**Background**
Homes with hard floors and low-pile rugs want the floor cleaned daily without anyone present. An appliance maker with its own toolroom, production lines and assembly shop wants a robot vacuum cleaner to supply under several names. It already makes the charging dock.

**Goals**
- Clean under furniture with 85 mm of free height, and turn on the spot between chair legs 370 mm apart (rigid body).
- Collect dirt along skirting boards as well as under the body.
- 1.2 kPa of suction. The robot draws 22 W at full suction and runs 2 hours on a charge at normal suction.
- Hold 0.55 l of dust (0.2 kg), emptied without turning the robot over.
- Travel at 0.2 m/s or more, and cross 15 mm door sills.
- Notice furniture, and never drive off a stair.
- Let the owner clear hair from everything that turns on the floor, without tools.

**Constraints**
- 100,000 robots a year.
- At most 3.3 kg, carried by hand between floors.
- A knock into furniture at full speed counts as 110 N on the front, 36.5 mm above the floor.
- At most 65 dB(A).
- 14.4 V battery system, shared with the maker's other appliances.
- The dock gives 19 V and 0.6 A at two sprung contacts 63 mm apart, and sends a 38 kHz infrared beacon. A plug of 5.5 x 2.1 mm must charge the robot away from the dock.
- The top must not scratch under furniture, and must wipe clean over its controls.
- Household safety to IEC 60335-2-2.

---

### What the floor asks for
The hardest moments are a sill, a knock and a full bin. With 0.2 kg of dust I allow 3.15 kg, or 15.5 N on each of two driven wheels. The knock is 110 N. Power is tight too: 22 W has to cover suction, brushing and driving.

### A round body that turns within itself
A square body that turns between legs 370 mm apart can have sides of only 262 mm, or 686 cm². A circle of 165 mm radius gives 855 cm² and can't wedge a corner. I put the wheels 3 mm behind the centre, so the nose sweeps a circle of 336 mm.

The bin takes the rear and slides out backward. A bin lifted from above would need a door through the top, just where I want a smooth surface and the controls. The battery lies ahead of the wheels and one caster carries the nose. A second caster at the rear would take room from the bin.

That makes balance a real question. I estimate the centre of mass 13 mm ahead of the wheels when empty. Dust 102 mm behind them brings this to (2.95 x 13 - 0.2 x 102) / 3.15 = 5.7 mm. With the 0.2 kg battery over the wheels instead, it would be under 2 mm. Forward starts are ramped at 0.5 m/s² so that the nose stays down.

### Wheels for a 15 mm sill
Tyres of 68 mm are as large as a 75 mm body takes: their arches end at 71.6 mm, just under the glass at 72 mm. Lifting half the robot over a 15 mm edge takes 15.5 N x 28.2 mm = 0.44 N m. The current limit allows 0.45 N m. Four spur stages give 64.8:1, so the motor's 10 mN m at stall makes 0.65 N m before losses. At 4,600 rpm the robot runs at 0.25 m/s.

Once the wheels are over, the sill lifts the belly behind them, and wheels fixed to the body would hang free. Each wheel therefore sits on a gear arm that swings 25 degrees about its motor, and drops 23 mm. The spring pulls with 11 N on a 34 mm lever, which is 7 N at the wheel, 54 mm from the pivot. Fully dropped it is 2 N; if the grip from 2 to 7 N can't pull the belly off a sill, the spring must be stronger. The rest of the weight goes through a stop in the housing. A switch reports a dropped wheel only after 20 degrees, so a sill doesn't trip it.

The axle runs in two bronze bushes, 14 mm between centres. The wheel's middle lies 7 mm inboard of the inner one, which sees 15.5 x 1.5 = 23 N from the weight. The last gear adds up to 20 N on a sill, so it carries at most 43 N, or 1.3 MPa on 8 x 4 mm. Acetal and nylon gears alternate along this train.

### Getting dirt to a narrow mouth
Two side brushes reach 174 mm from the centre line, 10 mm past the body's widest point, and sweep dirt toward an opening 149 mm wide. There a roller with two rubber blades and four rows of bristles throws it up a ramp. Suction alone at 1.2 kPa would leave fibres in a rug. The blades press 0.4 mm into the floor, the bristles 1.2 mm.

The roller turns at 1,200 rpm. Its 7 mN m motor and 7:1 gears give 49 mN m before losses, against 40 needed, so losses may take 18%, which has to be measured. This drive reuses a wheel gear, so its first mesh is acetal on acetal and depends on grease until the pinion is made of nylon.

### Air through the bin
The fan stands after the filter, so only clean air reaches it. A 58 mm impeller at 15,000 rpm has a tip speed of 46 m/s. Air density times that speed squared is 2.5 kPa, so 1.2 kPa asks for about half of it, which is reasonable for backward-curved blades. Three rubber mounts keep the fan's hum out of the chassis.

Two soft foam seals close the bin's openings. At 5 kPa on 1,760 mm² they push back with 9 N, which a thumb latch holds. A rubber flap shuts the mouth when the fan stops.

### Feeling furniture and stairs
The front half of the rim is a floating bumper with 4 mm of travel, returned by a stainless leaf 0.2 mm thick. Two levers carry its movement to light barriers on the main board. A knock ends on two pairs of ribs: 55 N on 1.6 x 10 mm is 3.4 MPa, or 6.9 MPa if one pair takes it all. Seven infrared boards look ahead through a tinted band.

Three sensors look down at the rim. The front one is 42 mm ahead of the trailing caster roller, which leaves 0.17 s at full speed.

### Materials and processes at 100,000 a year
- **Plastics:** nearly all are injection moulded, since the volume repays the tools and each piece can carry its own bosses, snaps and seats. Chassis and covers are flame-retardant PC-ABS, because they enclose the battery and the motors. The chassis wall is 3 mm. Walls lean for release, and mould halves meet on slopes of about 3 degrees at the larger steps.
- **Bin:** clear polycarbonate, which shows how full it is once it is pulled out.
- **Gear cases:** glass-filled nylon, which holds the gear centres.
- **Constant sections:** the ramp and the scraper are extruded and cut.
- **Metal:** the charging pads and the leaf are stamped; the caster stem and the roller pin are cold headed.
- **Top:** a bought glass disc, 3 mm thick. At 468 g it is about a sixth of the robot's mass, and I accept that for its hardness. Touch keys work through it.

### Power, boards and leads
Four 18650 cells in series give 14.4 V x 2.2 Ah = 31.7 Wh. Motors, switches, bushes, screws and cells are bought. One main board carries charger, drivers and controller, with sockets along its edges. Sockets that accept the same plug share the same poles. The bumper's harness has a 12-pole plug and a slack loop through the front wall, so it can be plugged in with the bumper lifted. The charging pads are 16 mm wide, so docking may be almost 8 mm off to either side.

### Building and servicing it
1. Pads, cliff sensors, leaf spring, caster, side gearmotors and roller drive go into the chassis.
2. The wheel modules follow, then fan, levers and main board.
3. The bin slides in, and the top is screwed on from below.
4. The bumper is lowered and held by its lower strip.
5. Battery, roller, guard and side brushes come last.

The owner unlatches the guard, lifts out the roller, and pulls off the side brushes and the caster roller by hand. The battery needs two screws.

### Check against the brief
- **Height and turning:** met, at 75 mm of 85 (83 mm with the taller bin) and 336 mm of 370.
- **Skirting boards:** reach met, by 10 mm; pick-up to be tested.
- **Mass:** to be weighed, as the taller bin adds to the estimate of 2.95 kg.
- **Suction and noise:** to be tested.
- **22 W:** to be tested. The motors' ratings alone add up to 22 W, so the electronics rely on their not all being fully loaded. The roller motor's 6 W is shaft power, so it draws more; the roller must slow if the total passes 1.5 A.
- **2 hours:** to be tested. It holds if normal suction draws 15 W (31.7 / 15 = 2.1 h); otherwise it needs cells of higher capacity. Full suction gives about 85 minutes.
- **Dust:** 0.2 kg is carried, but the volume is missed. About 0.46 l is free under the filter tray and the filter that hangs in it, against 0.55 l. The filter tray, the fan and all above them must rise 8 mm (0.10 l on 130 cm²), which makes the robot 83 mm high and a little heavier. How the bumper, the top shell, the fan's columns and the leads follow has to be worked out; the volume is then to be measured. Emptying from the rear is met.
- **Speed:** met, at 0.25 m/s against 0.2.
- **15 mm sill:** to be tested. Torque is barely enough (0.45 against 0.44 N m), so the current limit must rise. Grip depends on the tread blocks catching the edge, as friction alone would need a coefficient of 28.2 / 19 = 1.5; if they slip, they must be deeper. The wheels' 0.9 N m also exceeds what holds the nose down (31 N x 5.7 mm = 0.18 N m with a full bin), so the tail will touch the floor and needs a skid.
- **Furniture and stairs:** to be tested. Nothing looks down at the rear, so the robot reverses only over floor it has just crossed. The controller enforces this, and refuses to reverse after a lift or switching on until the robot has driven forward, except off the dock, which the manual keeps well away from stairs. That exception stays open until a sensor looks down at the tail.
- **110 N knock:** to be tested on the whole bumper; its stop ribs see 3.4 to 6.9 MPa.
- **Dock, plug and 14.4 V:** met at the contacts (63 mm apart), the 5.5 x 2.1 mm socket and the four-cell pack; finding the dock by its beacon is to be tested, and the maker must say whether the pack fits his other appliances.
- **Hair:** met at the roller, the side brushes and the caster; missed at the driven wheels, which come off only with a screwdriver. Their hubs must snap off by hand, and the wells widen inboard to let them out, for which the roller and its drive must get shorter; by how much has to be worked out.
- **Top:** met by the glass, which covers the controls; the painted rim round it, 0.1 to 0.4 mm lower, is to be tested.
- **Volume:** the processes suit 100,000 a year.
- **IEC 60335-2-2:** to be tested.

Two weak points and a danger remain to be solved. With no rear support, balance depends on gentle starts until the tail has its skid. The seals' push makes the bin latch stiff unless the bin is pressed in, so softer foam must be tried. The wheel axles aren't sized for an adult standing on the robot. If one breaks, the body drops less than 10 mm, but the person could still fall, so a warning printed on the back of the glass, and another in the manual, forbid stepping on it. The danger lasts until axles and housings can carry an adult.

The model that follows doesn't have the taller bin, the snap-off wheels, the shorter roller, the nylon pinion, the tail's skid and sensor or the stronger axles and housings yet. They alter moulds, so please order no tools before they are drawn. No robot should be sold before the block on reversing is proven.

design.py (build123d, millimetres) builds the pieces and their assembly, and ends with product, the parts list, where each made piece names the folder of its shop programs. Its other words: bodies: what moves as one, the first standing still; joins: how the copies of a body hold; joints: a tree, each at 0 in the pose drawn; stops: copies that meet at the end of a range; couples: gears, screws, belts and cables; followers: pushed along until they touch; rolls: how it runs on the floor; springs: their two ends; cables: drawn only; order: each copy with the way it comes from, and how far; show: about six seconds of the product at work; along: threaded on before the wire is fixed; bends: pressed aside as the other moves; limbs: a latch, tab or flap that bends as part of its piece; yearly: how many are made in a year; spec: the ratings, loads, sizes and flows of such a product; drives: what moves each axis; tools: tool points with their payload. Part 1 of 4:

FILE: design.py
"""Slim round robot vacuum cleaner. The nose points to -y; the large mouldings have the robot's centre on the floor as their origin."""

import math
from functools import cache

from build123d import *


WALL, CHASSIS_WALL = 2, 3
DRAFT, SHUT_OFF = 0.6, 3  # lean of a wall, and of an edge at which the halves of its mould meet
CORNER, SMALL_CORNER = 1.3, 0.8  # inside radii between walls of 2.6 to 3, and of 1.5 to 2
SEAM = 0.25  # gap round a cover
SIDES = (1, -1)  # right, left

# Thread-forming screws: diameter, pilot hole, clearance hole
TINY, SMALL, LARGE = (1.7, 1.3, 2), (2.2, 1.7, 2.4), (2.9, 2.3, 3.2)

# Belly and chassis
BELLY, FLAT_R, BEVEL_R, BEVEL_Z = 10, 127, 142, 13.5
NOSE_R, REAR_R, RIM_Z, DECK_SEAM = 150, 158.5, 24, 56
END_WALL = ((143, 0.5), (159, 10))  # the slanted wall behind each end of the bumper
POSTS = ((64.3, -124.4), (146, 10.5), (125.8, 72.3))
POST_BORE, POST_SEAT, POST_RECESS = 8, 52, 6.7
SLOT_PLAY = 0.5  # each way, in the slots that take up the unlike shrinkage of two large mouldings
DISH_AT, DISH_R, DISH_Z = (91.5, -84.5), 28, 15.3
LABEL = (-25, 25, -31, -1)
FLOOR_RIB_X, FLOOR_RIB_Y, FLOOR_RIB_Z = (-66, -38, 4, 50), -27, 22
CURB_Z = 21
WELL = ((99.5, -35, 3), (137.5, -35, 6), (137.5, 22.5, 5), (124, 22.5, 1), (124, 38.5, 1), (99.5, 38.5, 1))
SIDE_COVER_X, SIDE_COVER_Y, SIDE_COVER_R = 72.5, (-70.5, -23, -26), 146.5
SIDE_COVER_SCREWS = ((77, -65.4, 14), (93.5, -27, 14), (134.9, -47.3, 18.5))
CLIFF_R, CLIFF_ANGLES, CLIFF_POCKET, CLIFF_Z = 147.5, (0, 56.6, -56.6), (20, 8), (15.2, 21, 26)
CLIFF_LEAD_R, CLIFF_WINDOW = 146, (7.2, 3.6)  # the window passes a 4-pole JST SH plug
PAD_AT, PAD_SIZE, PAD_T, PAD_Z, PAD_TAB = (31.5, -113), (16, 19), 0.46, 9.5, 5
PAD_BARB, PAD_BARB_Z, PAD_TAB_TOP = 0.22, 1.6, 6

# Battery
BATTERY_SIZE, BATTERY_Y, BATTERY_Z = (136, 38, 19), -62.5, 13  # four 18650 cells with their links, board and wrap
BATTERY_BAY, BAY_CORNER, BAY_ROOF = (-69, 69, -82, -39), (63, -43), 34
BATTERY_COVER, BATTERY_EAR, BATTERY_SCREW = (70, -88.3, -36.5), (44.6, 61.4, -104), (53, -98.7)
BATTERY_TAB_X, BATTERY_PAD, BATTERY_PAD_T, BATTERY_PAD_X = 30, (24, 20, 2), 3, 48
BATTERY_SOCKET_AT, BATTERY_SOCKET = (-26, -56), (11, 12, 5.5)
DIMPLE_X = 31.3

# Top
HEIGHT, PANEL_R, DECK_Z = 75, 141, 71
PANEL_T, PANEL_ROOM, PANEL_TAPE, CEILING = 3, 1, (8, 0.5), 69.4
SHELL_R, SHELL_FOOT, SHOULDER_R, RING_R = 161, 21, 11, 143.3
LINTEL_R, LINTEL_Z = 158.05, 69.3  # just inside the upper edge of the bin's opening
DISPLAY_Y, DISPLAY_Z, DISPLAY_BOARD, DISPLAY_SIZE = -72, 63, (84, 46), (44, 18, 7)
DISPLAY_SCREWS, KEYS, KEY_Y, KEY_SPRING = (37, 18), (-27, -9, 9, 27), -14, (7.2, 8)

# Bumper
BUMPER_R, BUMPER_SEAM, BUMPER_WALL, BUMPER_TRAVEL = 163.7, 27, 2.1, 4
BUMPER_END = ((144, -5.5), (164, -1))
BUMPER_SWAY, BUMPER_OFFSET = 3.1, 1.5  # each end gives inward so far; its inner edges are centred so far ahead
WINDOW_Z, WINDOW_END = (38, 62), -50.4
RUB_R, RUB_Z, RUB_END = 165, (28.5, 35), -17
STRIP_Z, STRIP_SCREW_R, STRIP_SCREW_ANGLES, STRIP_SEAT = 18, 159.5, (16.8, 39.6, 81), 22.5
STRIP_WELL, STRIP_BOSS, STRIP_SLOT, STRIP_CENTRE = 4.2, 6.2, (TINY[2], TINY[0] + 2 * SLOT_PLAY), (0, -100)  # the slots point at the middle of the six screws
SKID_ANGLES, SKID_Z, HOLD_DOWN_ANGLES = (24.7, 75), 13.3, (31, 69)
STOP_LUG, FORK_END, BUFFER_AT = (NOSE_R + BUMPER_SWAY, 159, -13, -10), 157.3, (45.4, -149.1)
EYE_ANGLES, EYE_R, EYE_Z, RECEIVER_ANGLE = (-66, -44, -22, 0, 22, 44, 66), 156.4, 50, 11
SENSOR_BOARD, EYE_BOARD_TOP, BAFFLE = (19, 7.4, 1), 10.3, (4, 5.4, 4.5)
LEAD_WINDOW = (15, 45)  # half width and sill of the front wall's window for the bumper's plug
LEAF_T, LEAF_W, LEAF_Z, LEAF_Y, LEAF_SCREW_X = 0.2, 7, 32, -151, 6.3
LEAF_FLAT, LEAF_ARM, LEAF_TIP, LEAF_BENDS, LEAF_R, LEAF_PRELOAD = 9.5, 25.6, 3.5, (14.8, 40), 2, 5
LEVER_AT, LEVER_Z, LEVER_NOSE, LEVER_SPRING, LEVER_VANE = (27, -135), (30, 35), 53, (40, 12), 47

# Wheel modules; the gear arm is drawn from its pivot, with z pointing outboard
TYRE_D, TYRE_W, TYRE_X, RIM_D, TREAD_BLOCKS, TREAD_DEPTH = 68, 16, 110, 58, 32, 1.8
SPOKES, TYRE_STRETCH, ARCH_R, ARCH_WALL = 6, 0.6, 36, 1.6  # the fitted tyre runs 1.7 clear of its arch
RIM_RIB, TYRE_LIP = 1.2, 3  # height and width of the rib round the rim, and the tyre's lip outboard of it
PIVOT, ARM_X, ARM_LENGTH, DROP = (-51, 30), 119, 54, 25
AXLE = (math.sqrt(ARM_LENGTH**2 - (TYRE_D / 2 - PIVOT[1]) ** 2), TYRE_D / 2 - PIVOT[1])
WHEEL_STAGES = ((0.5, 12, 30), (0.5, 14, 42), (0.6, 14, 44), (0.8, 12, 33))  # module, pinion, wheel
SHIFT, BACKLASH, FACE = 0.3, 0.16, 3.4  # backlash in modules
GATE_R, GATE_LAND, GATE_GROOVE = 3.3, 8.4, (2.4, 0.6)  # where a gear is gated on its hub; width and depth of the groove that clears the mark
PIN_D, PIN_L, PIN_Z = 2, 12, 0.5  # shut in between case and lid
CASE_FLOOR, PLANE_A, PLANE_B, CASE_RIM, CASE_TOP, CASE_WALL = 2, 2.4, 6.2, 10, 12, 1.6
PINION_END = CASE_RIM - 0.6  # leaves room for the mark of the gate
ARM_SCREWS = ((16.5, -4.3), (46.5, -12.3), (45, 21), (4, 16.5))
SLEEVE_R, SLEEVE_L, WHEEL_MOTOR, WHEEL_MOTOR_SCREWS = 14.2, 20, (24.4, 31, 2), 17  # can diameter and length, shaft
BUSH, DRIVE_BUSH, HEX = (8, 11, 4), (10, 13, 4), 6.5  # bore, outside, length
SPRING_EYE, SPRING_POST_Y, HOOD_ROOF, HOOD_WALL, HOOD_NOTCH_Z = (-7.3, 34.2), 20, 57, 2.4, 29.5
HOOD_SCREWS, HOOD_EAR_T, HOOD_R = ((93, -12), (93, 3), (131, 30)), 2.5, NOSE_R - CHASSIS_WALL - 0.3
DROP_SWITCH, DROP_SWITCH_X, DROP_SWITCH_TRAVEL = (5.8, 12.8, 6.5), 123.9, 0.8
DROP_CAM_R, DROP_CAM_HOLD = 25.5, 20  # the cam holds the switch in for so many degrees of drop
SHAFT_FLAT, BUSH_PRESS, HUB_SCREW_L = 0.5, 0.08, 16

# Caster
CASTER_Y, CASTER_SOCKET, CASTER_TRAIL, CASTER_ROLLER, CASTER_AXLE = -113.5, 42, 8, (20, 18), (3, 24)
CASTER_THRUST, CASTER_TOWER, STEM_D, CASTER_THROAT = 28.5, 38, 4, 2.85  # a pinch pulls the axle through the throat
CASTER_LIP_Z = 12.3  # behind the roller the cup's wall ends in a land, up inside its socket

# Side brushes
BRUSH_AT, BRUSH_HUB_D, BRUSH_REACH, BRUSH_ANGLES = (98, -89), 26, 76, (-3, -55)
GEARMOTOR_Z, GEARMOTOR_TURN, GEARMOTOR_OFFSET, GEARMOTOR_EARS = 24.5, 201, 20, (14, 18)
BRUSH_SQUARE, BRUSH_BEAD, BRUSH_BEAD_Z, BRUSH_FINGER = 4, 0.3, 15.3, (2, 1.6)

# Roller, its guard and its drive; the gear case is drawn from the roller's axis, with x forward and z to the left
ROLLER_X, ROLLER_Y, ROLLER_Z, ROLLER_R, CORE_D, CORE_L, ROLLER_TWIST, ROLLER_SQUARE = 3, 39.5, 18.5, 18.9, 18, 142, 64, 5  # the blades press 0.4 into the floor
BRISTLE_R, TUFT_SEAT, TUFT_PRESS = 19.7, 3.5, 0.06  # the bristles, free, reach 1.2 into the floor
ROLLER_ANGLE, BLADE_ANGLES, BRISTLE_ANGLES, TUFT_PITCH, RAIL_R = 15, (0, 180), (-60, 60, 120, 240), 4.3, 10.2
CORE_BORE, CORE_KEY, GROOVE, TUFT_HOLE = 10, (2.4, 6.4), (2.6, 7.8), (2.5, 5.4)  # key and groove: width, radius of the floor; hole: diameter, depth
CAP_BUSH, CAP_CATCH, ROLLER_PIN_L, ROLLER_PIN_SEAT, SQUARE_FLARE = (3, 8, 4), 0.25, 17, 5.5, 14
FELT = (6.6, 16, 1.5)  # bore, outside, thickness
TUNNEL_X, TUNNEL_R, CAP_X, CAP_SIZE, CAP_POCKET_END = (-77.6, 83), 20.5, (78, 86), 12, 92.6
GUARD, GUARD_FRAME, GUARD_Z, OPENING = (-77.3, 94.3, 11, 70.8), (-75, 81.5), 5, (-71.5, 77.5, 22.5, 54.5)
PROFILE_X = (OPENING[0] + 0.1, OPENING[1] - 0.1)
LATCH_X, LATCH_W, GUARD_TAB_X, RAMP_RIB_X, GUARD_PAD_X = (-53, 69), 16, (-45, 51), (-66, -21, 27, 72), (-66, 3, 72)
LATCH_LEDGE, LATCH_BACK, LATCH_BARB, LATCH_T = 7, 16.8, 1.25, 1.5
BULGE_END, BULGE_R = -97.6, 21
ROLLER_MOTOR_AT, ROLLER_MOTOR, ROLLER_MOTOR_SCREWS = (17.5, 35), (27.7, 32.6, 2.3), 16
IDLER_TEETH, ROLLER_TEETH = 30, 28
DRIVE_SCREWS, DRIVE_LUGS = ((16, 10.5), (-7, 33), (-15, 7)), ((-71, 4, 24), (-71, 56, 49))
DRIVE_CASE_LUGS = [(ROLLER_Y - y, z - ROLLER_Z, TUNNEL_X[0] - 0.1 - x) for x, y, z in DRIVE_LUGS]

# Air path
MOUTH, OUTLET = (-68, 74, 24, 37.5), (-50, 50, 57.8, 65)
FAN_AT, FAN_Z, FAN_WALL, IMPELLER_D, IMPELLER_BLADES, FAN_INLET = (28, -4), (42, 56), 1.8, 58, 9, 30
FAN_MOTOR, FAN_MOTOR_SCREWS, FAN_EARS = (28, 20, 3), 16, ((-10.5, -22), (77.5, -8), (78, 33))
EXHAUST_Y, EXHAUST_FLARE, EXHAUST_R = (43, 63), (128, 24), 157
GRILLE_SLOTS, GRILLE_PITCH, GRILLE_SLOT, GRILLE_Z = 8, 4.5, 2.7, (44.3, 55.5)
FAN_SLEEVE, FAN_GROMMET = (2.4, 3.2, 4.8), (5.4, 8)  # bore, outside, length; neck, flange
FAN_ROOM = 1.2  # round the fan on its rubber mounts
# The seals are soft open-cell polyurethane (5 kPa at 30%, so 9 N from both), drawn at their free size in the middle of their gap
SEAL_T, SEAL_W, SEAL_SEAT, SEAL_GAP = 4.5, 3.2, 72.7, 3.2
FLAP_T, FLAP_LAP, FLAP_ROOT = 0.5, 2.5, 4

# Bin
BAY_X, BAY_Y, RAIL_X, RAIL_Z = 108.4, 69.7, 104.6, (19, 22)
BIN_X, BIN_Y, BIN_R, BIN_TOP, BIN_WALL, TRAY_Z = 107.8, 71.45, 155.5, 69, 2.6, 52
FILTER, FILTER_Z, FILTER_BAR_X, PLEATS = (-62.5, 62.5, 79.5, 123.5), (45, 56), 21.5, 17
TRAY_SCREWS = ((35, 135), (95, 80), (-35, 135), (-95, 80), (0, 132))
TRAY_INSET, TRAY_SEAL, LID_GRIP = 1, (2, 3), (18.5, 85, 115, 9)
BIN_SNAP_Y, BIN_SNAP_Z, LID_TONGUE, FILTER_CATCH = 92, (62.5, 65.8), (10, 1.3), (12, 37)  # tongue: width, thickness; catch: width, lower end
BIN_LATCH_Y, BIN_LATCH_BOX, BIN_LATCH_FLOOR, BIN_LATCH_TRAVEL, BUTTON = 150.5, (18, 140), 38, 3, (12, 50, 61)
FASCIA_RIB_X = (25, 55, 85, 102)
HOOK_BACK, HOOK_TOP, HOOK_RAMP, HOOK_RIB_X = BIN_LATCH_Y + 1.6, DECK_Z + 0.7, 25, 5

# Electrics
BOARD_Z, BOARD_T, BOARD_SCREW = 44, 1.6, (43, -66)
BOARD_EDGE = ((62, -48, 2), (62, -112, 2), (55, -120, 2), (55, -134, 2), (38, -141, 2))
BARRIER_Y = -129.5
PANEL_X, ROCKER_AT, JACK_AT = -145, (38, 48), (43, 31)
SWITCH_SEAT, SWITCH_WINDOW = (27.2, 48.8, 25, 60), (25.5, 50.5, 25, 56.5)
MAIN_PLUGS = {"jack": (-53, -54), "switch": (-40, -54), "battery": (-26, -54), "roller": (-14, -54), "fan": (0, -54), "display": (18, -54), "dock": (-22, -122), "cliff": (22, -122),
              "bumper": (0, -134.5)}
SIDE_PLUGS = {"wheel": (56, -70), "drop": (56, -82), "brush": (56, -91), "cliff": (56, -102)}
POWER_PEG = (3, 2.16)  # hole for the peg of a Micro-Fit socket, and its distance from the socket's middle
PLUG_HEIGHT, LEAD_BEND, DISPLAY_PLUG = 6, 7, (26, -53)
FINE_PITCH, PLUG_PITCH, WIDE_PITCH, POWER_PITCH = 1.5, 2, 2.5, 3  # JST ZH, PH and EH, Molex Micro-Fit


# Outlines and plain solids

def shifted(corners, grow):
    """The corners (x, y, radius) of a closed outline, moved outward by grow."""
    points = [Vector(c[0], c[1]) for c in corners]
    turn = math.copysign(1, sum(a.cross(b).Z for a, b in zip(points, points[1:] + points[:1])))
    moved = []
    for k, point in enumerate(points):
        a, b = (point - points[k - 1]).normalized(), (points[(k + 1) % len(points)] - point).normalized()
        at = point + Vector(a.Y + b.Y, -a.X - b.X) * (turn * grow / (1 + a.dot(b)))
        radius = corners[k][2] if len(corners[k]) > 2 else 0
        moved.append((at.X, at.Y, radius and max(radius + grow * turn * math.copysign(1, a.cross(b).Z), 0.6)))
    return moved


def joined(runs):
    """A face bounded by arcs (three points) and corners (one), with straight lines between them."""
    edges = []
    for run, following in zip(runs, runs[1:] + runs[:1]):
        if len(run) == 3:
            edges.append(Edge.make_three_point_arc(*run))
        if (run[-1] - following[0]).length > 1e-6:
            edges.append(Edge.make_line(run[-1], following[0]))
    return Face(Wire(edges))


def outline(corners, grow=0):
    """A polygon whose corners may be rounded."""
    corners = shifted(corners, grow)
    points, runs = [Vector(c[0], c[1]) for c in corners], []
    for k, point in enumerate(points):
        a, b, radius = (points[k - 1] - point).normalized(), (points[(k + 1) % len(points)] - point).normalized(), corners[k][2]
        half = math.acos(max(-1, min(1, a.dot(b)))) / 2
        runs.append([point + a * (radius / math.tan(half)), point + (a + b).normalized() * (radius / math.sin(half) - radius),
                     point + b * (radius / math.tan(half))] if radius else [point])
    return joined(runs)


def belt(circles, grow=0):
    """The outline of a belt laid anticlockwise round circles (x, y, radius); a negative radius presses it in."""
    circles = [(Vector(x, y), r + grow) for x, y, r in circles]
    normals = [math.atan2((b - a).Y, (b - a).X) - math.acos((ra - rb) / (b - a).length) for (a, ra), (b, rb) in zip(circles, circles[1:] + circles[:1])]
    runs = []
    for k, (centre, r) in enumerate(circles):
        sweep = (normals[k] - normals[k - 1]) % math.tau - math.tau * (r < 0)
        runs.append([centre + Vector(math.cos(normals[k - 1] + sweep * f), math.sin(normals[k - 1] + sweep * f)) * r for f in (0, 0.5, 1)])
    return joined(runs)


def flatted(d):
    """The section of a motor's shaft, with its flat toward +x."""
    return (disc(0, 0, d) & rect(-d, d / 2 - SHAFT_FLAT, -d, d)).face()


def rect(x0, x1, y0, y1, r=0, grow=0):
    return outline([(x0, y0, r), (x1, y0, r), (x1, y1, r), (x0, y1, r)], grow)


def disc(x, y, d):
    return Face(Wire.make_circle(d / 2, Plane((x, y, 0))))


def slotted(at, width, length, about=(0, 0)):
    """A slot that points at about."""
    return belt([(*polar(s * (length - width) / 2, bearing(about, at), at), width / 2) for s in SIDES])


def symmetric(corners):
    """A right half's corners, followed by their mirror images."""
    return [*corners, *((-c[0], *c[1:]) for c in reversed(corners))]


def prism(face, z0, z1, draft=DRAFT):
    """The face drawn from z0, where it has its size, to z1; it narrows by the draft, and widens by a negative one."""
    solid = Solid.extrude(face.moved(Pos(0, 0, z0)), (0, 0, z1 - z0))
    walls = [f for f in solid.faces() if abs(f.normal_at().Z) < 0.5]
    return solid.draft(walls, Plane((0, 0, z0), z_dir=(0, 0, math.copysign(1, z1 - z0))), draft) if draft else solid


def cupped(face, z0, z1, r, draft=DRAFT):
    """A prism whose end at z1 has round edges."""
    solid = prism(face, z0, z1, draft)
    return solid.fillet(r, solid.faces().sort_by(Axis.Z)[-1 if z1 > z0 else 0].edges())


def rim_of(faces):
    """The edges round a patch of faces."""
    edges = [edge for face in faces for edge in face.edges()]
    return [edge for edge in edges if edges.count(edge) == 1]


def waisted(face, z0, z, z1, draft=DRAFT):
    """A prism that is drafted both ways from the parting at z."""
    return prism(face, z, z0, draft).fuse(prism(face, z, z1, draft))


def block(x0, x1, y0, y1, z0, z1):
    return prism(rect(x0, x1, y0, y1), z0, z1, 0)


def rod(x, y, d, z0, z1, draft=0):
    return prism(disc(x, y, d), z0, z1, draft)


def boss(x, y, d, top, root):
    """A round boss that has its size at its free end."""
    return rod(x, y, d, top, root, -DRAFT)


def rooted(x, y, d, top, floor, r):
    """A boss that runs into its floor with a radius."""
    foot, below = d / 2 + abs(top - floor) * math.tan(math.radians(DRAFT)), floor - math.copysign(0.5, top - floor)
    return turned([(0, top), (d / 2, top), (foot, floor, r), (foot + r + 0.2, floor), (foot + r + 0.2, below), (0, below)], x, y)


def rib(x0, x1, y0, y1, top, root):
    return prism(rect(x0, x1, y0, y1), top, root, -DRAFT)


def column(x, y, top, fins):
    """A slender screw boss that stands on the belly, stiffened by a cross of fins."""
    return [rod(x, y, 4.2, top, BELLY + 1, -0.55), rib(x - 3.8, x + 3.8, y - 0.5, y + 0.5, fins, BELLY + 1), rib(x - 0.5, x + 0.5, y - 3.8, y + 3.8, fins, BELLY + 1)]


def along_x(face, x0, x1, draft=0):
    """A section drawn in (y, z), pulled along x."""
    return prism(face, x0, x1, draft).moved(Location(Plane.YZ))


def along_y(face, y0, y1, draft=0):
    """A section drawn in (x, z), pulled along y."""
    return prism(face, -y0, -y1, draft).moved(Location(Plane.XZ))


def turned(corners, x=0, y=0, grow=0):
    """A section drawn in (r, z), turned about an upright axis."""
    return Solid.revolve(outline(corners, grow).moved(Location(Plane.YZ)), 360, Axis.Z).moved(Pos(x, y))


def both(*shapes):
    """The right side's shapes and their mirror images."""
    return [*shapes, *(s.mirror(Plane.YZ) for s in shapes)]


def swung(angle, *shapes):
    """Shapes drawn at the nose, swung round the rim toward +x."""
    return [s.moved(Rot(0, 0, angle)) for s in shapes]


def polar(r, angle, about=(0, 0)):
    return about[0] + r * math.cos(math.radians(angle)), about[1] + r * math.sin(math.radians(angle))


def on_rim(r, angle):
    return polar(r, angle - 90)


def ahead_of(line, grow=0):
    """All that lies ahead of a slanted line and its mirror image."""
    (x0, y0), (x1, y1) = line
    return outline(symmetric([(200, -200), (200, y0 + (200 - x0) * (y1 - y0) / (x1 - x0)), (x0 - 8, y0 - 8 * (y1 - y0) / (x1 - x0))]), grow)


def cut(*tools):
    add(list(tools), mode=Mode.SUBTRACT)


def keep(tool):
    add(tool, mode=Mode.INTERSECT)


# Gearing

def gear(module, teeth, shift):
    """Involute teeth of 20 degrees, the first on +x."""
    pitch, pressure = module * teeth / 2, math.radians(20)
    base, tip, root = pitch * math.cos(pressure), pitch + module * (1 + shift), pitch - module * (1.25 - shift)
    involute = lambda a: math.tan(a) - a
    half = lambda r: math.degrees((math.pi / 2 + 2 * shift * math.tan(pressure) - BACKLASH / 2) / teeth + involute(pressure) - involute(math.acos(min(base / r, 1))))
    start = max(base, root)
    flank, runs = (start, start + 0.4 * (tip - start), tip), []
    for k in range(teeth):
        point = lambda r, side: Vector(*polar(r, 360 * k / teeth + side * half(r)))
        feet = [[point(root, -1)], [point(root, 1)]] if root < base else [[], []]
        runs += filter(None, [feet[0], [point(r, -1) for r in flank], [point(r, 1) for r in reversed(flank)], feet[1]])
    return joined(runs)


def spacing(stage):
    return stage[0] * (stage[1] + stage[2]) / 2


def tip_room(module, teeth, shift):
    """The outside radius of a case round a gear."""
    return module * (teeth / 2 + 1 + shift) + 0.6 + CASE_WALL


def bearing(a, b):
    return math.degrees(math.atan2(b[1] - a[1], b[0] - a[0]))


def between(a, ra, b, rb, side):
    """The point at ra from a and rb from b."""
    d = math.dist(a, b)
    return polar(ra, bearing(a, b) + side * math.degrees(math.acos((ra * ra + d * d - rb * rb) / (2 * ra * d))), a)


def phases(centres, stages, last=0):
    """The angle of each gear of a train, from that of the last one."""
    angles = [last]
    for (a, b), (_, driver, driven) in reversed(list(zip(zip(centres, centres[1:]), stages))):
        angles.insert(0, bearing(a, b) + 180 / driver - (angles[0] - bearing(b, a)) * driven / driver)
    return angles


FIRST_PIN = polar(spacing(WHEEL_STAGES[0]), 35)
SECOND_PIN = polar(spacing(WHEEL_STAGES[1]), 25, FIRST_PIN)
WHEEL_TRAIN = ((0, 0), FIRST_PIN, SECOND_PIN, between(SECOND_PIN, spacing(WHEEL_STAGES[2]), AXLE, spacing(WHEEL_STAGES[3]), -1), AXLE)
WHEEL_MOTOR_HOLES = [polar(WHEEL_MOTOR_SCREWS / 2, a) for a in (125, 305)]
ROLLER_STAGES = ((WHEEL_STAGES[1][0], WHEEL_STAGES[0][1], WHEEL_STAGES[1][2]), (*WHEEL_STAGES[2][:2], IDLER_TEETH), (WHEEL_STAGES[2][0], IDLER_TEETH, ROLLER_TEETH))
ROLLER_PIN = polar(spacing(ROLLER_STAGES[0]), 221, ROLLER_MOTOR_AT)
ROLLER_TRAIN = (ROLLER_MOTOR_AT, ROLLER_PIN, between((0, 0), spacing(ROLLER_STAGES[2]), ROLLER_PIN, spacing(ROLLER_STAGES[1]), 1), (0, 0))
ROLLER_MOTOR_HOLES = [polar(ROLLER_MOTOR_SCREWS / 2, a, ROLLER_MOTOR_AT) for a in (131, 311)]
FAN_MOTOR_HOLES = [polar(FAN_MOTOR_SCREWS / 2, a, FAN_AT) for a in (0, 180)]
WHEEL_Y = PIVOT[0] + AXLE[0]
GEARMOTOR_SCREWS = [polar(s * GEARMOTOR_EARS[1], GEARMOTOR_TURN + 90, polar(GEARMOTOR_EARS[0], GEARMOTOR_TURN, BRUSH_AT)) for s in SIDES]


# Chassis

def belly_z(r):
    return BELLY + (r - FLAT_R) * (BEVEL_Z - BELLY) / (BEVEL_R - FLAT_R)


@cache
def rear_skin(inset):
    """The belly and the rear rim, inset from their outer faces."""
    line = shifted([(0, BELLY), (FLAT_R, BELLY), (REAR_R - 0.1, belly_z(REAR_R - 0.1)), (REAR_R, RIM_Z), (REAR_R - 0.6, DECK_SEAM), (0, DECK_SEAM)], -inset)
    upper = [(170, RIM_Z), (170, 80), (0, 80)] if inset >= WALL else [(line[4][0], DECK_SEAM), (0, DECK_SEAM)]
    return turned([(0, BELLY + inset), line[1], (*line[2][:2], CORNER * (inset > WALL)), (line[3][0], RIM_Z), *upper])


@cache
def dish(inset):
    """The hollow in the belly in which a side brush's arms turn."""
    return turned([(0, 5), (DISH_R + 10 + inset / 2, 5), (DISH_R - 10.6 + inset / 4, DISH_Z + inset, 36 + inset), (0, DISH_Z + inset)], *DISH_AT)


@cache
def skin(inset):
    """The chassis as one solid, inset from its outer faces: bevelled and narrower behind the bumper, and dished at the side brushes."""
    foot = shifted([(0, BELLY), (BEVEL_R - 4, BEVEL_Z - 5.25), (NOSE_R, RIM_Z), (0, RIM_Z)], -inset)[1]
    ring = turned([foot, (NOSE_R - min(1.2 * inset, 2.9), RIM_Z + 0.1 * inset), (NOSE_R - 0.7 - 0.55 * inset, 81), (180, 81), (180, foot[1])])
    return rear_skin(inset).cut(ring & waisted(ahead_of(END_WALL, inset), 0, RIM_Z, 90, DRAFT if inset else -DRAFT), *both(dish(inset)))


def inside(*solids):
    """Features trimmed to the middle of the chassis wall."""
    return [part for s in solids for part in (s & skin(1)).solids()]


def battery_cover_outline(grow=0):
    (x, front, rear), (ear_in, ear_out, ear_y) = BATTERY_COVER, BATTERY_EAR
    return outline(symmetric([(ear_in, front, 1.5), (ear_in, ear_y, 5), (ear_out, ear_y, 5), (ear_out, front + 1.5, 1.5), (x, front + 6, 8), (x, rear, 12)]), grow)


def bay_outline(grow=0):
    (_, x, front, rear), (corner_x, corner_y) = BATTERY_BAY, BAY_CORNER
    return outline(symmetric([(x, front, 1.7), (x, corner_y, 1.7), (corner_x, rear, 3)]), grow)


def side_cover_outline(grow=0):
    front, inner, outer = SIDE_COVER_Y
    return outline([(SIDE_COVER_X, front, 2), (150, front), (150, outer), (WELL[0][0] + 10, outer), (WELL[0][0] + 10, inner), (SIDE_COVER_X, inner, 4)], grow)


def side_cover_prism(grow, z0, z1):
    return prism(side_cover_outline(grow), z0, z1) & rod(0, 0, 2 * (SIDE_COVER_R + grow), z0, z1, DRAFT)


def cliff_box(grow, r=1):
    return rect(-CLIFF_POCKET[0] / 2, CLIFF_POCKET[0] / 2, -CLIFF_R - CLIFF_POCKET[1] / 2, -CLIFF_R + CLIFF_POCKET[1] / 2, r, grow)


def tunnel_section(grow, rear, corner=0):
    front, top = ROLLER_Y - TUNNEL_R - grow, ROLLER_Z + TUNNEL_R + grow
    return outline([(front - 0.3, BELLY + 1), (rear, BELLY + 1), (rear - 0.3, top, corner), (front, top, TUNNEL_R + grow)])


def tunnel_side(gap=0):
    """All that lies to the right of the tunnel's open end, which leans away from the gear case."""
    end = [(TUNNEL_X[0] - gap + (z - BELLY - WALL) * math.tan(math.radians(SHUT_OFF)), z) for z in (60, -20)]
    return along_y(outline([*end, (120, -20), (120, 60)]), 0, 80)


def bulge(inset, x0, x1, top):
    """The round bulge under an end of the roller."""
    return along_x(disc(ROLLER_Y, GUARD_Z + BULGE_R, 2 * (BULGE_R - inset)), x0, x1) & prism(rect(x0, x1, 10, 70), top, 0, 1)


def pad_slots():
    return [rect(PAD_AT[0] - PAD_TAB / 2 - 0.1, PAD_AT[0] + PAD_TAB / 2 + 0.1, y - 0.5, y + 0.5) for y in (PAD_AT[1] + s * ((PAD_SIZE[1] + PAD_T) / 2 + 0.02) for s in SIDES)]

@cache
def make_chassis():
    lever_x, lever_y = LEVER_AT
    spring_x, spring_y = LEVER_SPRING[0], lever_y + 1.2 + LEVER_SPRING[1]
    with BuildPart() as chassis:
        add(skin(0))
        cut(skin(CHASSIS_WALL))

        # Bay of the bin, with a rail along each side and a notch under the fan's lid
        add(inside(prism(rect(-BAY_X - 3.2, BAY_X + 3.2, BAY_Y - 2.2, 170), BELLY, DECK_SEAM)))
        cut(waisted(rect(-BAY_X, BAY_X, BAY_Y, 170), 0, RAIL_Z[0], 60, -DRAFT), prism(rect(OUTLET[0] - 5.5, OUTLET[1] + 5.5, 60, 80), FAN_Z[1] - FAN_ROOM, 60, -DRAFT))
        add(both(block(RAIL_X, BAY_X + 0.5, BAY_Y - 0.5, 112, *RAIL_Z)))

        # Battery bay, and the recess of its cover
        add(inside(prism(battery_cover_outline(WALL), BELLY, BELLY + 2 * WALL), cupped(bay_outline(CHASSIS_WALL), BELLY, BAY_ROOF + CHASSIS_WALL, CORNER + CHASSIS_WALL)))
        add(both(boss(*BATTERY_SCREW, 5, 21, BELLY + 3), rod(*BATTERY_SCREW, 10.5, BELLY + 3, BELLY + 6), boss(*BOARD_SCREW, 5, BOARD_Z, BAY_ROOF + 1),
                 rod(DIMPLE_X, BATTERY_COVER[1], 17, BELLY + 1, BELLY + 4.4)))
        cut(prism(battery_cover_outline(SEAM), 5, BELLY + WALL, 0), cupped(bay_outline(), BELLY, BAY_ROOF, CORNER),
            prism(rect(BATTERY_SOCKET_AT[0] - 8, BATTERY_SOCKET_AT[0] + 8, BATTERY_SOCKET_AT[1] - 10, BATTERY_BAY[3] - 2, 2), BAY_ROOF - 1, BAY_ROOF + 4, 1))
        cut(*both(rod(*BATTERY_SCREW, 7.8, BELLY, BELLY + 4), rod(*BATTERY_SCREW, SMALL[1], BELLY, 22), rod(*BOARD_SCREW, SMALL[1], BAY_ROOF + WALL, BOARD_Z),
                  block(BATTERY_TAB_X - 5, BATTERY_TAB_X + 5, BATTERY_BAY[3] - 1, BATTERY_COVER[2] + 5, BELLY + WALL, BELLY + 4.6),
                  prism(rect(BATTERY_TAB_X - 4.9, BATTERY_TAB_X + 4.9, BATTERY_COVER[2] + 0.1, BATTERY_COVER[2] + 4), BELLY + 4, BAY_ROOF + 4, -DRAFT),
                  turned([(0, 9), (8.5, 9), (3.2, BELLY + 2.2, 5), (0, BELLY + 2.2)], DIMPLE_X, BATTERY_COVER[1])))
        add(both(rib(BATTERY_PAD_X - 0.9, BATTERY_PAD_X + 0.9, BATTERY_Y + BATTERY_SIZE[1] / 2 + 0.5, BATTERY_BAY[3] + 0.5, BATTERY_Z + 2, BAY_ROOF + 1)))  # keep the pack off its lead

        # Wheel wells and the openings under the wheel motors, with a curb round both
        add(both(*inside(prism(outline(WELL, WALL), BELLY, CURB_Z), side_cover_prism(WALL + SEAM, BELLY, CURB_Z))))
        cut(*both(prism(outline(WELL), BELLY - 1, RIM_Z), side_cover_prism(SEAM + 0.1, BELLY - 1, RIM_Z)))
        (x1, y1, z1), (x2, y2, z2), (x3, y3, z3) = SIDE_COVER_SCREWS
        add(both(prism(rect(SIDE_COVER_X - 1, x1 + 3, SIDE_COVER_Y[0] - 1, y1 + 3, 1), z1 + 1.8, z1 + 4.3, 0), boss(x1, y1, 4.6, z1 + 9, z1 + 2),
                 prism(rect(x2 - 3, x2 + 3, y2 - 3, SIDE_COVER_Y[1] + 1, 1), z2 + 1.8, z2 + 4.3, 0), boss(x2, y2, 4.6, z2 + 9, z2 + 2),
                 boss(x3, y3, 4.6, z3 + 9, z3 + 1.8), prism(rect(x3, x3 + 5.8, y3 - 1.5, y3 + 1.5), z3 + 1.8, z3 + 7) & rod(0, 0, 2 * NOSE_R - 2, 0, 40),
                 *inside(*(boss(x, y, 6.4, CURB_Z, BELLY) for x, y in HOOD_SCREWS))))
        cut(*both(*(rod(x, y, SMALL[1], z, z + 10) for x, y, z in SIDE_COVER_SCREWS), *(rod(x, y, LARGE[1], CURB_Z - 7.6, CURB_Z) for x, y in HOOD_SCREWS)))

        # Roller tunnel, open toward the gear case, with the pocket of the roller's cap and the seats of the guard
        left, right = TUNNEL_X
        cap = rect(right - 1, CAP_POCKET_END, ROLLER_Y - CAP_SIZE / 2 - 0.25, ROLLER_Y + CAP_SIZE / 2 + 0.25)
        roof, wall = ROLLER_Z + TUNNEL_R + WALL, BAY_Y - 1.9
        cove = outline([(wall - 2, roof - 1), (wall - 2, roof), (wall, roof, CORNER), (wall + 0.1, roof + 2), (wall + 1, roof + 2), (wall + 1, roof - 1)])
        tunnel = (along_x(tunnel_section(0, BAY_Y - WALL, WALL / 2), left - 1, right) & prism(rect(left - 5, right, 0, 80), BELLY, 60)).solid()
        tunnel = tunnel.fillet(SMALL_CORNER, [edge for edge in tunnel.faces().sort_by(Axis.X)[-1].edges() if edge.center().Z > BELLY + WALL])
        add([block(left - 1, GUARD[1] + WALL, GUARD[2] - WALL, BAY_Y - 1, BELLY + 1, BELLY + 2 * WALL) & tunnel_side(),
             along_x(tunnel_section(WALL, BAY_Y - 1), left - 1, right + 4) & prism(rect(left - 5, right + CHASSIS_WALL, 0, 80), BELLY, 60) & tunnel_side(),
             along_x(cove, left - 1, right + 2) & tunnel_side(),
             prism(rect(right, CAP_POCKET_END, ROLLER_Y - CAP_SIZE / 2, ROLLER_Y + CAP_SIZE / 2, 0, WALL), BELLY + 1, ROLLER_Z + CAP_SIZE / 2 + WALL),
             bulge(0, BULGE_END, left + 1, BELLY + 1), *(block(x - 10.5, x + 10.5, -3.6, ROLLER_Y - TUNNEL_R - 1, BELLY + 1, 15.5) for x in LATCH_X),
             boss(*DRIVE_LUGS[0][:2], 6.4, DRIVE_LUGS[0][2], BELLY + 1), boss(*DRIVE_LUGS[1][:2], 6.4, DRIVE_LUGS[1][2], ROLLER_Z + TUNNEL_R + 1)])
        cut(*(room & tunnel_side() for room in (block(left - 1, GUARD[1] + SEAM, GUARD[2] - SEAM, BAY_Y + 1, 0, BELLY + WALL),
                                                block(left - 1, GUARD[1] + SEAM, BAY_Y - 4, BAY_Y + 1, BELLY, BELLY + WALL + 0.3), tunnel)),
            prism(cap, BELLY, ROLLER_Z + CAP_SIZE / 2 + 0.1), bulge(1.8, BULGE_END + 1.8, left + 1, BELLY + 4),
            *(rod(x, y, LARGE[1], z - 8, z) for x, y, z in DRIVE_LUGS))
        cut(along_y(rect(*MOUTH, 2), BAY_Y - 4, BAY_Y + 1), *(block(x - 4.5, x + 4.5, BAY_Y - 4, BAY_Y + 1, 13.9, 16.8) for x in GUARD_TAB_X),
            *(prism(rect(x - 8.5, x + 8.5, -1.6, 12, 1.5), BELLY - 1, 13.5, 1) for x in LATCH_X), *(prism(rect(x - 8.4, x + 8.4, LATCH_LEDGE, LATCH_BACK + 0.1), BELLY, 30, -DRAFT) for x in LATCH_X))

        # Caster socket and its ramp, plinths of the charging pads, label recess
        plinth = outline([(x, PAD_AT[1] + y, r) for x, y, r in ((18, -9, 0), (25, -12.7, 4), (42.4, -12.7, 4), (42.4, 12.7, 4), (25, 12.7, 4), (18, 9, 0))])
        add([prism(outline(symmetric([(22, -122), (15, -BEVEL_R - 0.5)])), 16.5, 9, 10) & along_x(outline([(-120, BELLY), (-133, BELLY), (-143, 15.2), (-143, 16.4), (-141, 15), (-120, 11.5)]), -30, 30),
             *inside(cupped(disc(0, CASTER_Y, CASTER_SOCKET + 2 * CHASSIS_WALL), BELLY, CASTER_THRUST + 0.8 + CHASSIS_WALL, CORNER + CHASSIS_WALL)), boss(0, CASTER_Y, 8.2, CASTER_TOWER, CASTER_THRUST + 2),
             *both(prism(plinth, PAD_Z, BELLY + WALL, 0))])
        cut(cupped(disc(0, CASTER_Y, CASTER_SOCKET), BELLY - 2, CASTER_THRUST + 0.8, CORNER), rod(0, CASTER_Y, STEM_D + 0.2, CASTER_THRUST, 40),
            prism(rect(*LABEL, 2.5), 0, BELLY + 0.4, 0), *both(*(prism(slot, 0, 15, 0) for slot in pad_slots()), prism(rect(25, 38, PAD_AT[1] - 12.5, PAD_AT[1] + 12.5, 1), BELLY + WALL, 15, 0)))

        # Seats of the side brushes and their gearmotors
        add(both(*inside(rod(*BRUSH_AT, BRUSH_HUB_D + 6, BELLY, 19.5, DRAFT), *(boss(x, y, 4.8, GEARMOTOR_Z, BELLY) for x, y in GEARMOTOR_SCREWS))))
        cut(*both(rod(*BRUSH_AT, BRUSH_HUB_D + 2, BELLY, 17.5, DRAFT), rod(*BRUSH_AT, 10.2, 15, 21), *(rod(x, y, SMALL[1], GEARMOTOR_Z - 6.8, GEARMOTOR_Z) for x, y in GEARMOTOR_SCREWS)))

        # Pockets of the cliff sensors, each with a window for its plug
        w, d = CLIFF_WINDOW
        for angle in CLIFF_ANGLES:
            add(swung(angle, prism(cliff_box(1.3), RIM_Z, CLIFF_Z[0]), prism(cliff_box(1.3), RIM_Z, CLIFF_Z[2], 0)))
            cut(*swung(angle, prism(cliff_box(0), CLIFF_Z[1], BELLY, -DRAFT), prism(cliff_box(-0.9, 1.5), CLIFF_Z[1] - 1, RIM_Z, 0),
                       prism(rect(-w / 2, w / 2, -CLIFF_LEAD_R - d / 2, -CLIFF_LEAD_R + d / 2, 0.6), RIM_Z, 60, -DRAFT)))

        # Hollow posts for the screws of the top shell; their radial slots centre the shell, however the two have shrunk
        add(both(*inside(*(rod(x, y, POST_BORE + 4.4, BELLY, POST_SEAT + 3, DRAFT) for x, y in POSTS))))
        cut(*both(*(tool for x, y in POSTS for tool in (rod(x, y, POST_BORE + 0.1, BELLY - 1, POST_SEAT, DRAFT),
                                                     *(prism(slotted((x, y), w, w + 2 * SLOT_PLAY), z, 60, 0) for w, z in ((LARGE[2], POST_SEAT - 1), (POST_RECESS, POST_SEAT + WALL)))))))

        # Seat of the leaf spring, lugs that hold the bumper down and end its travel, pivots and spring pockets of the bump levers
        (_, _, y0, y1), (buffer_x, buffer_y), slack = STOP_LUG, BUFFER_AT, BUMPER_TRAVEL + 0.3
        add([prism(rect(-9, 9, LEAF_Y, -NOSE_R + 1), CLIFF_Z[2] - 1, LEAF_Z + 4, 0),
             *both(rib(LEAF_SCREW_X - 2.2, LEAF_SCREW_X + 2.2, -NOSE_R + 1, -143, LEAF_Z + 2.4, CLIFF_Z[2] - 1),
                   *(s for a in HOLD_DOWN_ANGLES for s in swung(a, prism(rect(-1.2, 1.2, -153.5, -146.5), RIM_Z, STRIP_Z + WALL + 0.2) - skin(1))),
                   waisted(rect(buffer_x - 1.3, buffer_x + 1.3, buffer_y + BUMPER_TRAVEL - 0.03, -135), STRIP_Z + WALL + 0.2, RIM_Z, WINDOW_Z[0] - 1) - skin(1),
                   prism(outline([(8.5, -148.6), (8.5, LEAF_Y + 0.3), (9.9, LEAF_Y - 0.09), (11.2, LEAF_Y - 0.09), (11.2, -148.6)]), CLIFF_Z[2] - 1, LEAD_WINDOW[1]),
                   prism(outline([(148.4, y0 - 3), (FORK_END, y0 - 3), (FORK_END, y0), (NOSE_R + 0.05, y0), (NOSE_R + 0.05, y1 + slack), (FORK_END, y1 + slack),
                                  (FORK_END, y1 + slack + 3), (148.4, y1 + slack + 3)]), RIM_Z, RIM_Z + 3, 0),
                   *inside(*column(lever_x, lever_y, BOARD_Z, LEVER_Z[0] - 0.1),
                           prism(outline([(spring_x - 4, spring_y - 4), (spring_x - 2.9, spring_y - 4), (spring_x - 2.9, spring_y), (spring_x + 2.9, spring_y), (spring_x + 2.9, spring_y - 4),
                                          (spring_x + 4, spring_y - 4), (spring_x + 4, spring_y + 1.2), (spring_x - 4, spring_y + 1.2)]), LEVER_Z[1] + 1, BELLY, -DRAFT),
                           rib(spring_x - 3.2, spring_x + 3.2, spring_y - 3.6, spring_y - 2.4, LEVER_Z[0] - 0.1, BELLY)))])
        cut(*both(along_y(disc(LEAF_SCREW_X, LEAF_Z, SMALL[1]), LEAF_Y - 1, -144), rod(lever_x, lever_y, SMALL[1], BOARD_Z - 8, BOARD_Z),
                  prism(rect(LEVER_NOSE - 2.5, LEVER_NOSE + 5.5, -145, -134), LEVER_Z[0] - 1, 60, -DRAFT)),
            prism(rect(-LEAD_WINDOW[0], LEAD_WINDOW[0], -153, -144), LEAD_WINDOW[1], 60, -DRAFT))

        # Columns of the fan, panel of the main switch and the charging socket, and ribs across the floor
        add([*column(*FAN_EARS[0], FAN_Z[1] - 3.3, 40), *column(*FAN_EARS[1], FAN_Z[1] - 3.3, 40), boss(*FAN_EARS[2], 4.4, FAN_Z[1] - 3.3, ROLLER_Z + TUNNEL_R),
             *inside(prism(outline([(PANEL_X, 23), (PANEL_X + 1.6, 23), (PANEL_X + 1.6, 53), (PANEL_X, 53)]), DECK_SEAM + 2, BELLY, -DRAFT),
                     *(rib(-158, PANEL_X + 0.5, y - 0.6, y + 0.6, DECK_SEAM - 1, BELLY) for y in (23.7, 52.3))),
             prism(rect(PANEL_X, PANEL_X + 1.6, 23, 53), DECK_SEAM + 2, DECK_SEAM - 1, -DRAFT),
             *(rib(x - 0.75, x + 0.75, BATTERY_BAY[3] + 1, ROLLER_Y - TUNNEL_R - 1.5, FLOOR_RIB_Z, BELLY + 2.5) for x in FLOOR_RIB_X),
             rib(FLOOR_RIB_X[0], FLOOR_RIB_X[-1], FLOOR_RIB_Y - 0.75, FLOOR_RIB_Y + 0.75, FLOOR_RIB_Z, BELLY + 2.5),
             *both(*inside(*(rib(x0, 160, y - 0.75, y + 0.75, top, BELLY) for x0, y, top in ((BAY_X + 2, POSTS[2][1] + 14, 45), (99, 58, 22))),
                           rib(39, 70, -107, -105.5, 22, BELLY + 2.5)))])
        cut(*(rod(x, y, SMALL[1], FAN_Z[1] - 12.5, FAN_Z[1]) for x, y in FAN_EARS),
            block(PANEL_X - 2, PANEL_X, *SWITCH_SEAT), along_x(rect(ROCKER_AT[0] - 9.55, ROCKER_AT[0] + 9.55, ROCKER_AT[1] - 6.4, ROCKER_AT[1] + 6.4), PANEL_X - 2, PANEL_X + 4), along_x(disc(*JACK_AT, 8.2), PANEL_X - 2, PANEL_X + 4))
    return chassis.part


def make_battery_cover():
    rear = BATTERY_COVER[2]
    with BuildPart() as cover:
        extrude(battery_cover_outline().moved(Pos(0, 0, BELLY)), WALL, dir=(0, 0, 1))
        add(both(rod(*BATTERY_SCREW, 7.4, BELLY + 1, BELLY + 4), block(BATTERY_TAB_X - 4.5, BATTERY_TAB_X + 4.5, rear - 5, rear, BELLY + 1, BELLY + 3),
                 along_x(outline([(rear - 4, 12.1), (rear + 1.5, 12.1), (rear + 2.5, 12.6), (rear + 2.5, 13.7), (rear - 4, 13.7)]), BATTERY_TAB_X - 4.5, BATTERY_TAB_X + 4.5)))
        add(prism(bay_outline(-1.2), BELLY + 1, BATTERY_Z, 0))  # carries the pack
        cut(*both(rod(*BATTERY_SCREW, 5.2, 0, BELLY + WALL), rod(*BATTERY_SCREW, SMALL[2], 0, 20), dish(0) & block(0, 80, -110, -50, 0, BELLY + 1)))
    return cover.part


def saddle(grow, x0, x1):
    """The round seat of the gear arm's sleeve."""
    return along_x(disc(*PIVOT, 2 * (SLEEVE_R + grow)), x1, x0, DRAFT)


@cache
def make_side_cover():
    with BuildPart() as cover:
        add(skin(0) & side_cover_prism(0, BELLY - 1, RIM_Z))
        cut(skin(2.6))
        add([part for solid in (*(boss(x, y, 7.2, z + 1.8, BELLY) for x, y, z in SIDE_COVER_SCREWS),
                                *(rib(x - 0.7, x + 0.7, PIVOT[0] - 10, PIVOT[0] + 10, 20.5, BELLY) for x in (102, 116)))
             for part in inside(solid & side_cover_prism(-0.1, BELLY - 1, RIM_Z))])  # the ribs close the gear arm's seat from below
        (x1, y1, z1), _, (x, y, z) = SIDE_COVER_SCREWS
        dropped_arm = along_x(arm_outline(0.5).moved(Pos(*PIVOT) * Rot(0, 0, -DROP)), ARM_X - 0.4, ARM_X + CASE_TOP + 0.5)
        cut(dropped_arm, block(x1 - 6, x1 + 3.2, y1 - 6, y1 + 3.2, z1 + 1.8, RIM_Z), rod(x, y, 5.3, z + 1.8, RIM_Z))
        cut(block(x, x + 8, y - 2, y + 2, z + 1.8, RIM_Z), prism(outline(WELL), 0, RIM_Z, 0), saddle(0.12, 90, ARM_X), *swung(CLIFF_ANGLES[1], prism(cliff_box(1.3 + SEAM), 0, RIM_Z, 0)),
            *(boss(x, y, 4.9, z, 0) for x, y, z in SIDE_COVER_SCREWS), *(rod(x, y, SMALL[2], z - 1, z + 1.8) for x, y, z in SIDE_COVER_SCREWS))
    return cover.part


def make_left_side_cover():
    with BuildPart() as cover:
        add(mirror(make_side_cover(), Plane.YZ, mode=Mode.PRIVATE))
    return cover.part


def make_charging_pad():
    """Nickel-plated brass; two barbed tabs are pressed up through the belly, and one takes the lead."""
    (w, l), t, reach = PAD_SIZE, PAD_T, PAD_SIZE[1] / 2 + 0.5
    tab = outline(symmetric([(PAD_TAB / 2, -1), (PAD_TAB / 2, PAD_BARB_Z), (PAD_TAB / 2 + PAD_BARB, PAD_BARB_Z), (PAD_TAB / 2 - 0.6, PAD_TAB_TOP)]))
    with BuildPart() as pad:
        with BuildSketch(Plane.XY.offset(-t)):
            RectangleRounded(w, l - 0.6, 2)
        extrude(amount=t)
        bend = outline([(0, -t), (reach + t / 2, -t, 2 * t), (reach + t / 2, 7), (reach - t / 2, 7), (reach - t / 2, 0, t), (0, 0)])
        leg = along_x(bend, -w / 2, w / 2) & along_y(tab, 0, l)
        add([leg, leg.mirror(Plane.XZ)])
    return pad.part


def make_cliff_lens():
    """A clear box in which the sensor's emitter and receiver look down."""
    w, d = CLIFF_POCKET
    high = CLIFF_Z[1] - SENSOR_BOARD[2] - CLIFF_Z[0]
    with BuildPart() as lens:
        add(prism(rect(-w / 2, w / 2, -d / 2, d / 2, 1, -0.05), high, 0))
        cut(prism(rect(-w / 2, w / 2, -d / 2, d / 2, 1.7, -1.1), high + 1, 1.1))
    return lens.part


def make_sensor_board():
    with BuildPart() as board:
        with BuildSketch():
            RectangleRounded(*SENSOR_BOARD[:2], 0.8)
        extrude(amount=SENSOR_BOARD[2])
    return board.part


def make_obstacle_board():
    """The sensor board's circuit, with its socket on the front, clear of the bumper's travel."""
    w, d, t = SENSOR_BOARD
    with BuildPart() as board:
        extrude(rect(-w / 2, w / 2, -d / 2, EYE_BOARD_TOP, 0.8), t, dir=(0, 0, 1))
    return board.part


def make_baffle():
    """Black foam that keeps an emitter's light from reaching its receiver by way of the window."""
    with BuildPart() as baffle:
        with BuildSketch():
            RectangleRounded(*BAFFLE[:2], 1)
        extrude(amount=BAFFLE[2])
    return baffle.part


# Top shell and panel

SHELL_SECTION = [(0, SHELL_FOOT), (SHELL_R, SHELL_FOOT), (SHELL_R - 0.85, 72.6, SHOULDER_R), (PANEL_R, HEIGHT - 0.1), (0, HEIGHT - 0.1)]


def shell_skin(inset):
    """The rear half's outer or inner face."""
    if inset:
        return turned([(0, 0), (SHELL_R - inset + 0.3, 0), (SHELL_R - inset - 0.8, DECK_Z, SHOULDER_R - 3), (0, DECK_Z)])
    return turned(SHELL_SECTION)


def front_step(grow=0):
    """The room that the top shell leaves to the bumper."""
    section = [(RING_R, 80), (RING_R, DECK_Z), (NOSE_R - 0.55, DECK_Z, 1), (NOSE_R + 0.15, 0), (180, 0), (180, 80)]
    return turned(section, grow=grow) & prism(ahead_of(END_WALL, grow), 0, 90, -DRAFT)


def shut_off_cone(grow=0):
    """It crosses the ends of the skirt from their inner edge at the top to their outer edge at the foot; inside it they are drafted downward, outside it upward."""
    return rod(0, 0, 2 * (LINTEL_R + grow), LINTEL_Z, 0, -SHUT_OFF)


def grille_slots():
    edges = [EXHAUST_Y[1] - 0.3 - k * GRILLE_PITCH for k in range(GRILLE_SLOTS)]
    return [along_x(rect(y - GRILLE_SLOT, y, *GRILLE_Z, 1), 144, 170, -DRAFT) for y in edges]


def switch_window():
    return along_x(rect(*SWITCH_WINDOW, 3), -146, -170, -1)


def display_holes():
    return [(sx * DISPLAY_SCREWS[0], DISPLAY_Y + sy * DISPLAY_SCREWS[1]) for sx in SIDES for sy in SIDES]


@cache
def make_top_shell():
    lip, panel, bay = LINTEL_Z, HEIGHT - PANEL_T, rect(-BAY_X - 0.1, BAY_X + 0.1, BAY_Y - 0.2, 170)
    with BuildPart() as shell:
        # Behind the bumper it steps down to a ledge and a skirt
        add(shell_skin(0))
        cut(front_step())
        skirt = turned([(PANEL_R - 3, DECK_Z + 1), (PANEL_R, DECK_Z - WALL), (NOSE_R - 2.4, DECK_Z - WALL), (NOSE_R - 1.6, 0), (180, 0), (180, DECK_Z + 1)])
        cut(shell_skin(2.1).cut(skirt & prism(ahead_of(END_WALL, 1.5), DECK_SEAM, 90, -DRAFT)), prism(ahead_of(END_WALL, 0.1), 0, DECK_SEAM + 0.1, -DRAFT))
        cut(prism(ahead_of(END_WALL, 0.7), DECK_SEAM + 0.1, 0, -DRAFT) & shut_off_cone())

        # Upper walls of the bin's bay, its opening, and the catch of its latch
        add(prism(rect(-BAY_X - 1.7, BAY_X + 1.7, BAY_Y - 1.8, 170), DECK_SEAM + 0.1, DECK_Z + 1, -DRAFT) & shell_skin(1))
        cut(prism(bay, lip, 0, -DRAFT) & shut_off_cone(), prism(bay, SHELL_FOOT, lip, -DRAFT) - shut_off_cone())
        cut(prism(rect(OUTLET[0] - 5.5, OUTLET[1] + 5.5, 60, 80), lip, 0, -DRAFT),
            block(-BAY_X, BAY_X, BAY_Y - 0.2, 170, lip - 1, DECK_Z) & rod(0, 0, 2 * BIN_LATCH_Y + 3.2, 0, 80),
            block(-9, 9, BIN_LATCH_Y - 5, HOOK_BACK + 0.02, lip - 1, DECK_Z + 1))

        # Bosses, ribs, the recess of the panel, and the windows of the display and the touch keys
        add([rod(0, 0, 2 * RING_R - 0.4, CEILING, DECK_Z + 0.5), *both(*(boss(x, y, 6.4, POST_SEAT + WALL, DECK_Z + 0.5) for x, y in POSTS)),
             *(boss(x, y, 5, DISPLAY_Z + BOARD_T, DECK_Z) for x, y in display_holes()),
             *(block(x - 0.7, x + 0.7, -120, y, CEILING - 2.3, DECK_Z) for x, y in ((-60, -5), (60, 55))), *both(block(19.3, 20.7, -42, 60, OUTLET[3] + FAN_WALL + FAN_ROOM, DECK_Z))])
        edge, (tape_w, tape_t) = PANEL_R + PANEL_ROOM, PANEL_TAPE
        cut(turned([(0, panel), (PANEL_R - tape_w - 0.5, panel), (PANEL_R - tape_w - 0.5, panel - tape_t), (edge, panel - tape_t), (edge + 0.05, 80), (0, 80)]))
        cut(*both(*(rod(x, y, LARGE[1], 50, CEILING - 1) for x, y in POSTS)), *(rod(x, y, SMALL[1], DISPLAY_Z, CEILING + 1) for x, y in display_holes()),
            prism(rect(-DISPLAY_SIZE[0] / 2, DISPLAY_SIZE[0] / 2, DISPLAY_Y - 3, DISPLAY_Y - 3 + DISPLAY_SIZE[1], 0.6, 0.4), CEILING - 1, 80, 0),
            *(rod(x, DISPLAY_Y + KEY_Y, 11, CEILING - 1, 80) for x in KEYS),
            *both(prism(rect(TYRE_X - 14, TYRE_X + 13, WHEEL_Y - 16, WHEEL_Y + 16, 3), CEILING - 1, 80, 0)))  # the wheel housings reach into the deck

        # Exhaust grille on the right, window of the main switch and the charging socket on the left
        cut(*grille_slots(), switch_window())
    return shell.part


def make_top_panel():
    with BuildPart() as panel:
        Cylinder(PANEL_R, PANEL_T, align=(Align.CENTER, Align.CENTER, Align.MIN))
        chamfer(panel.edges().sort_by(Axis.Z)[-1], 0.3)
    return panel.part


def make_panel_tape():
    """Double-sided foam tape, on which the glass is bedded."""
    with BuildPart() as tape:
        with BuildSketch():
            Circle(PANEL_R)
            Circle(PANEL_R - PANEL_TAPE[0], mode=Mode.SUBTRACT)
        extrude(amount=PANEL_TAPE[1])
    return tape.part


def make_display_board():
    with BuildPart() as board:
        with BuildSketch():
            RectangleRounded(*DISPLAY_BOARD, 2)
            with GridLocations(2 * DISPLAY_SCREWS[0], 2 * DISPLAY_SCREWS[1], 2, 2):
                Circle(SMALL[2] / 2, mode=Mode.SUBTRACT)
        extrude(amount=BOARD_T)
    return board.part


def main_board_holes():
    return [(s * x, y) for x, y in (BOARD_SCREW, LEVER_AT) for s in SIDES]


def make_main_board():
    with BuildPart() as board:
        extrude(outline(symmetric(BOARD_EDGE)), BOARD_T, dir=(0, 0, 1))
        cut(*(rod(x, y, SMALL[2], 0, BOARD_T) for x, y in main_board_holes()))
        cut(*(rod(x, y + POWER_PEG[1], POWER_PEG[0], 0, BOARD_T) for x, y in (MAIN_PLUGS["battery"], MAIN_PLUGS["switch"])))
    return board.part


# Bumper

def bumper_r(z):
    """The outer radius of the bumper's wall."""
    return BUMPER_R - 0.3 - (z - WINDOW_Z[0]) * 0.05 if z > WINDOW_Z[0] else BUMPER_R - 0.3 * (z - BUMPER_SEAM) / (WINDOW_Z[0] - BUMPER_SEAM)


def window_band(gap, outside):
    """The band of the bumper that the infrared window fills."""
    (low, high), seat = WINDOW_Z, BUMPER_WALL + 0.3
    section = [(bumper_r(low) - seat, low + 0.1 + gap), (bumper_r(low) + outside, low + gap - outside / 24), (bumper_r(high) + outside, high - gap + outside / 24), (bumper_r(high) - seat, high - 0.1 - gap)]
    return turned(section) & block(-200, 200, -200, WINDOW_END - gap, 0, 80)


def rub_band(gap, section):
    return turned(section) & block(-200, 200, -200, RUB_END - gap, 0, 80)
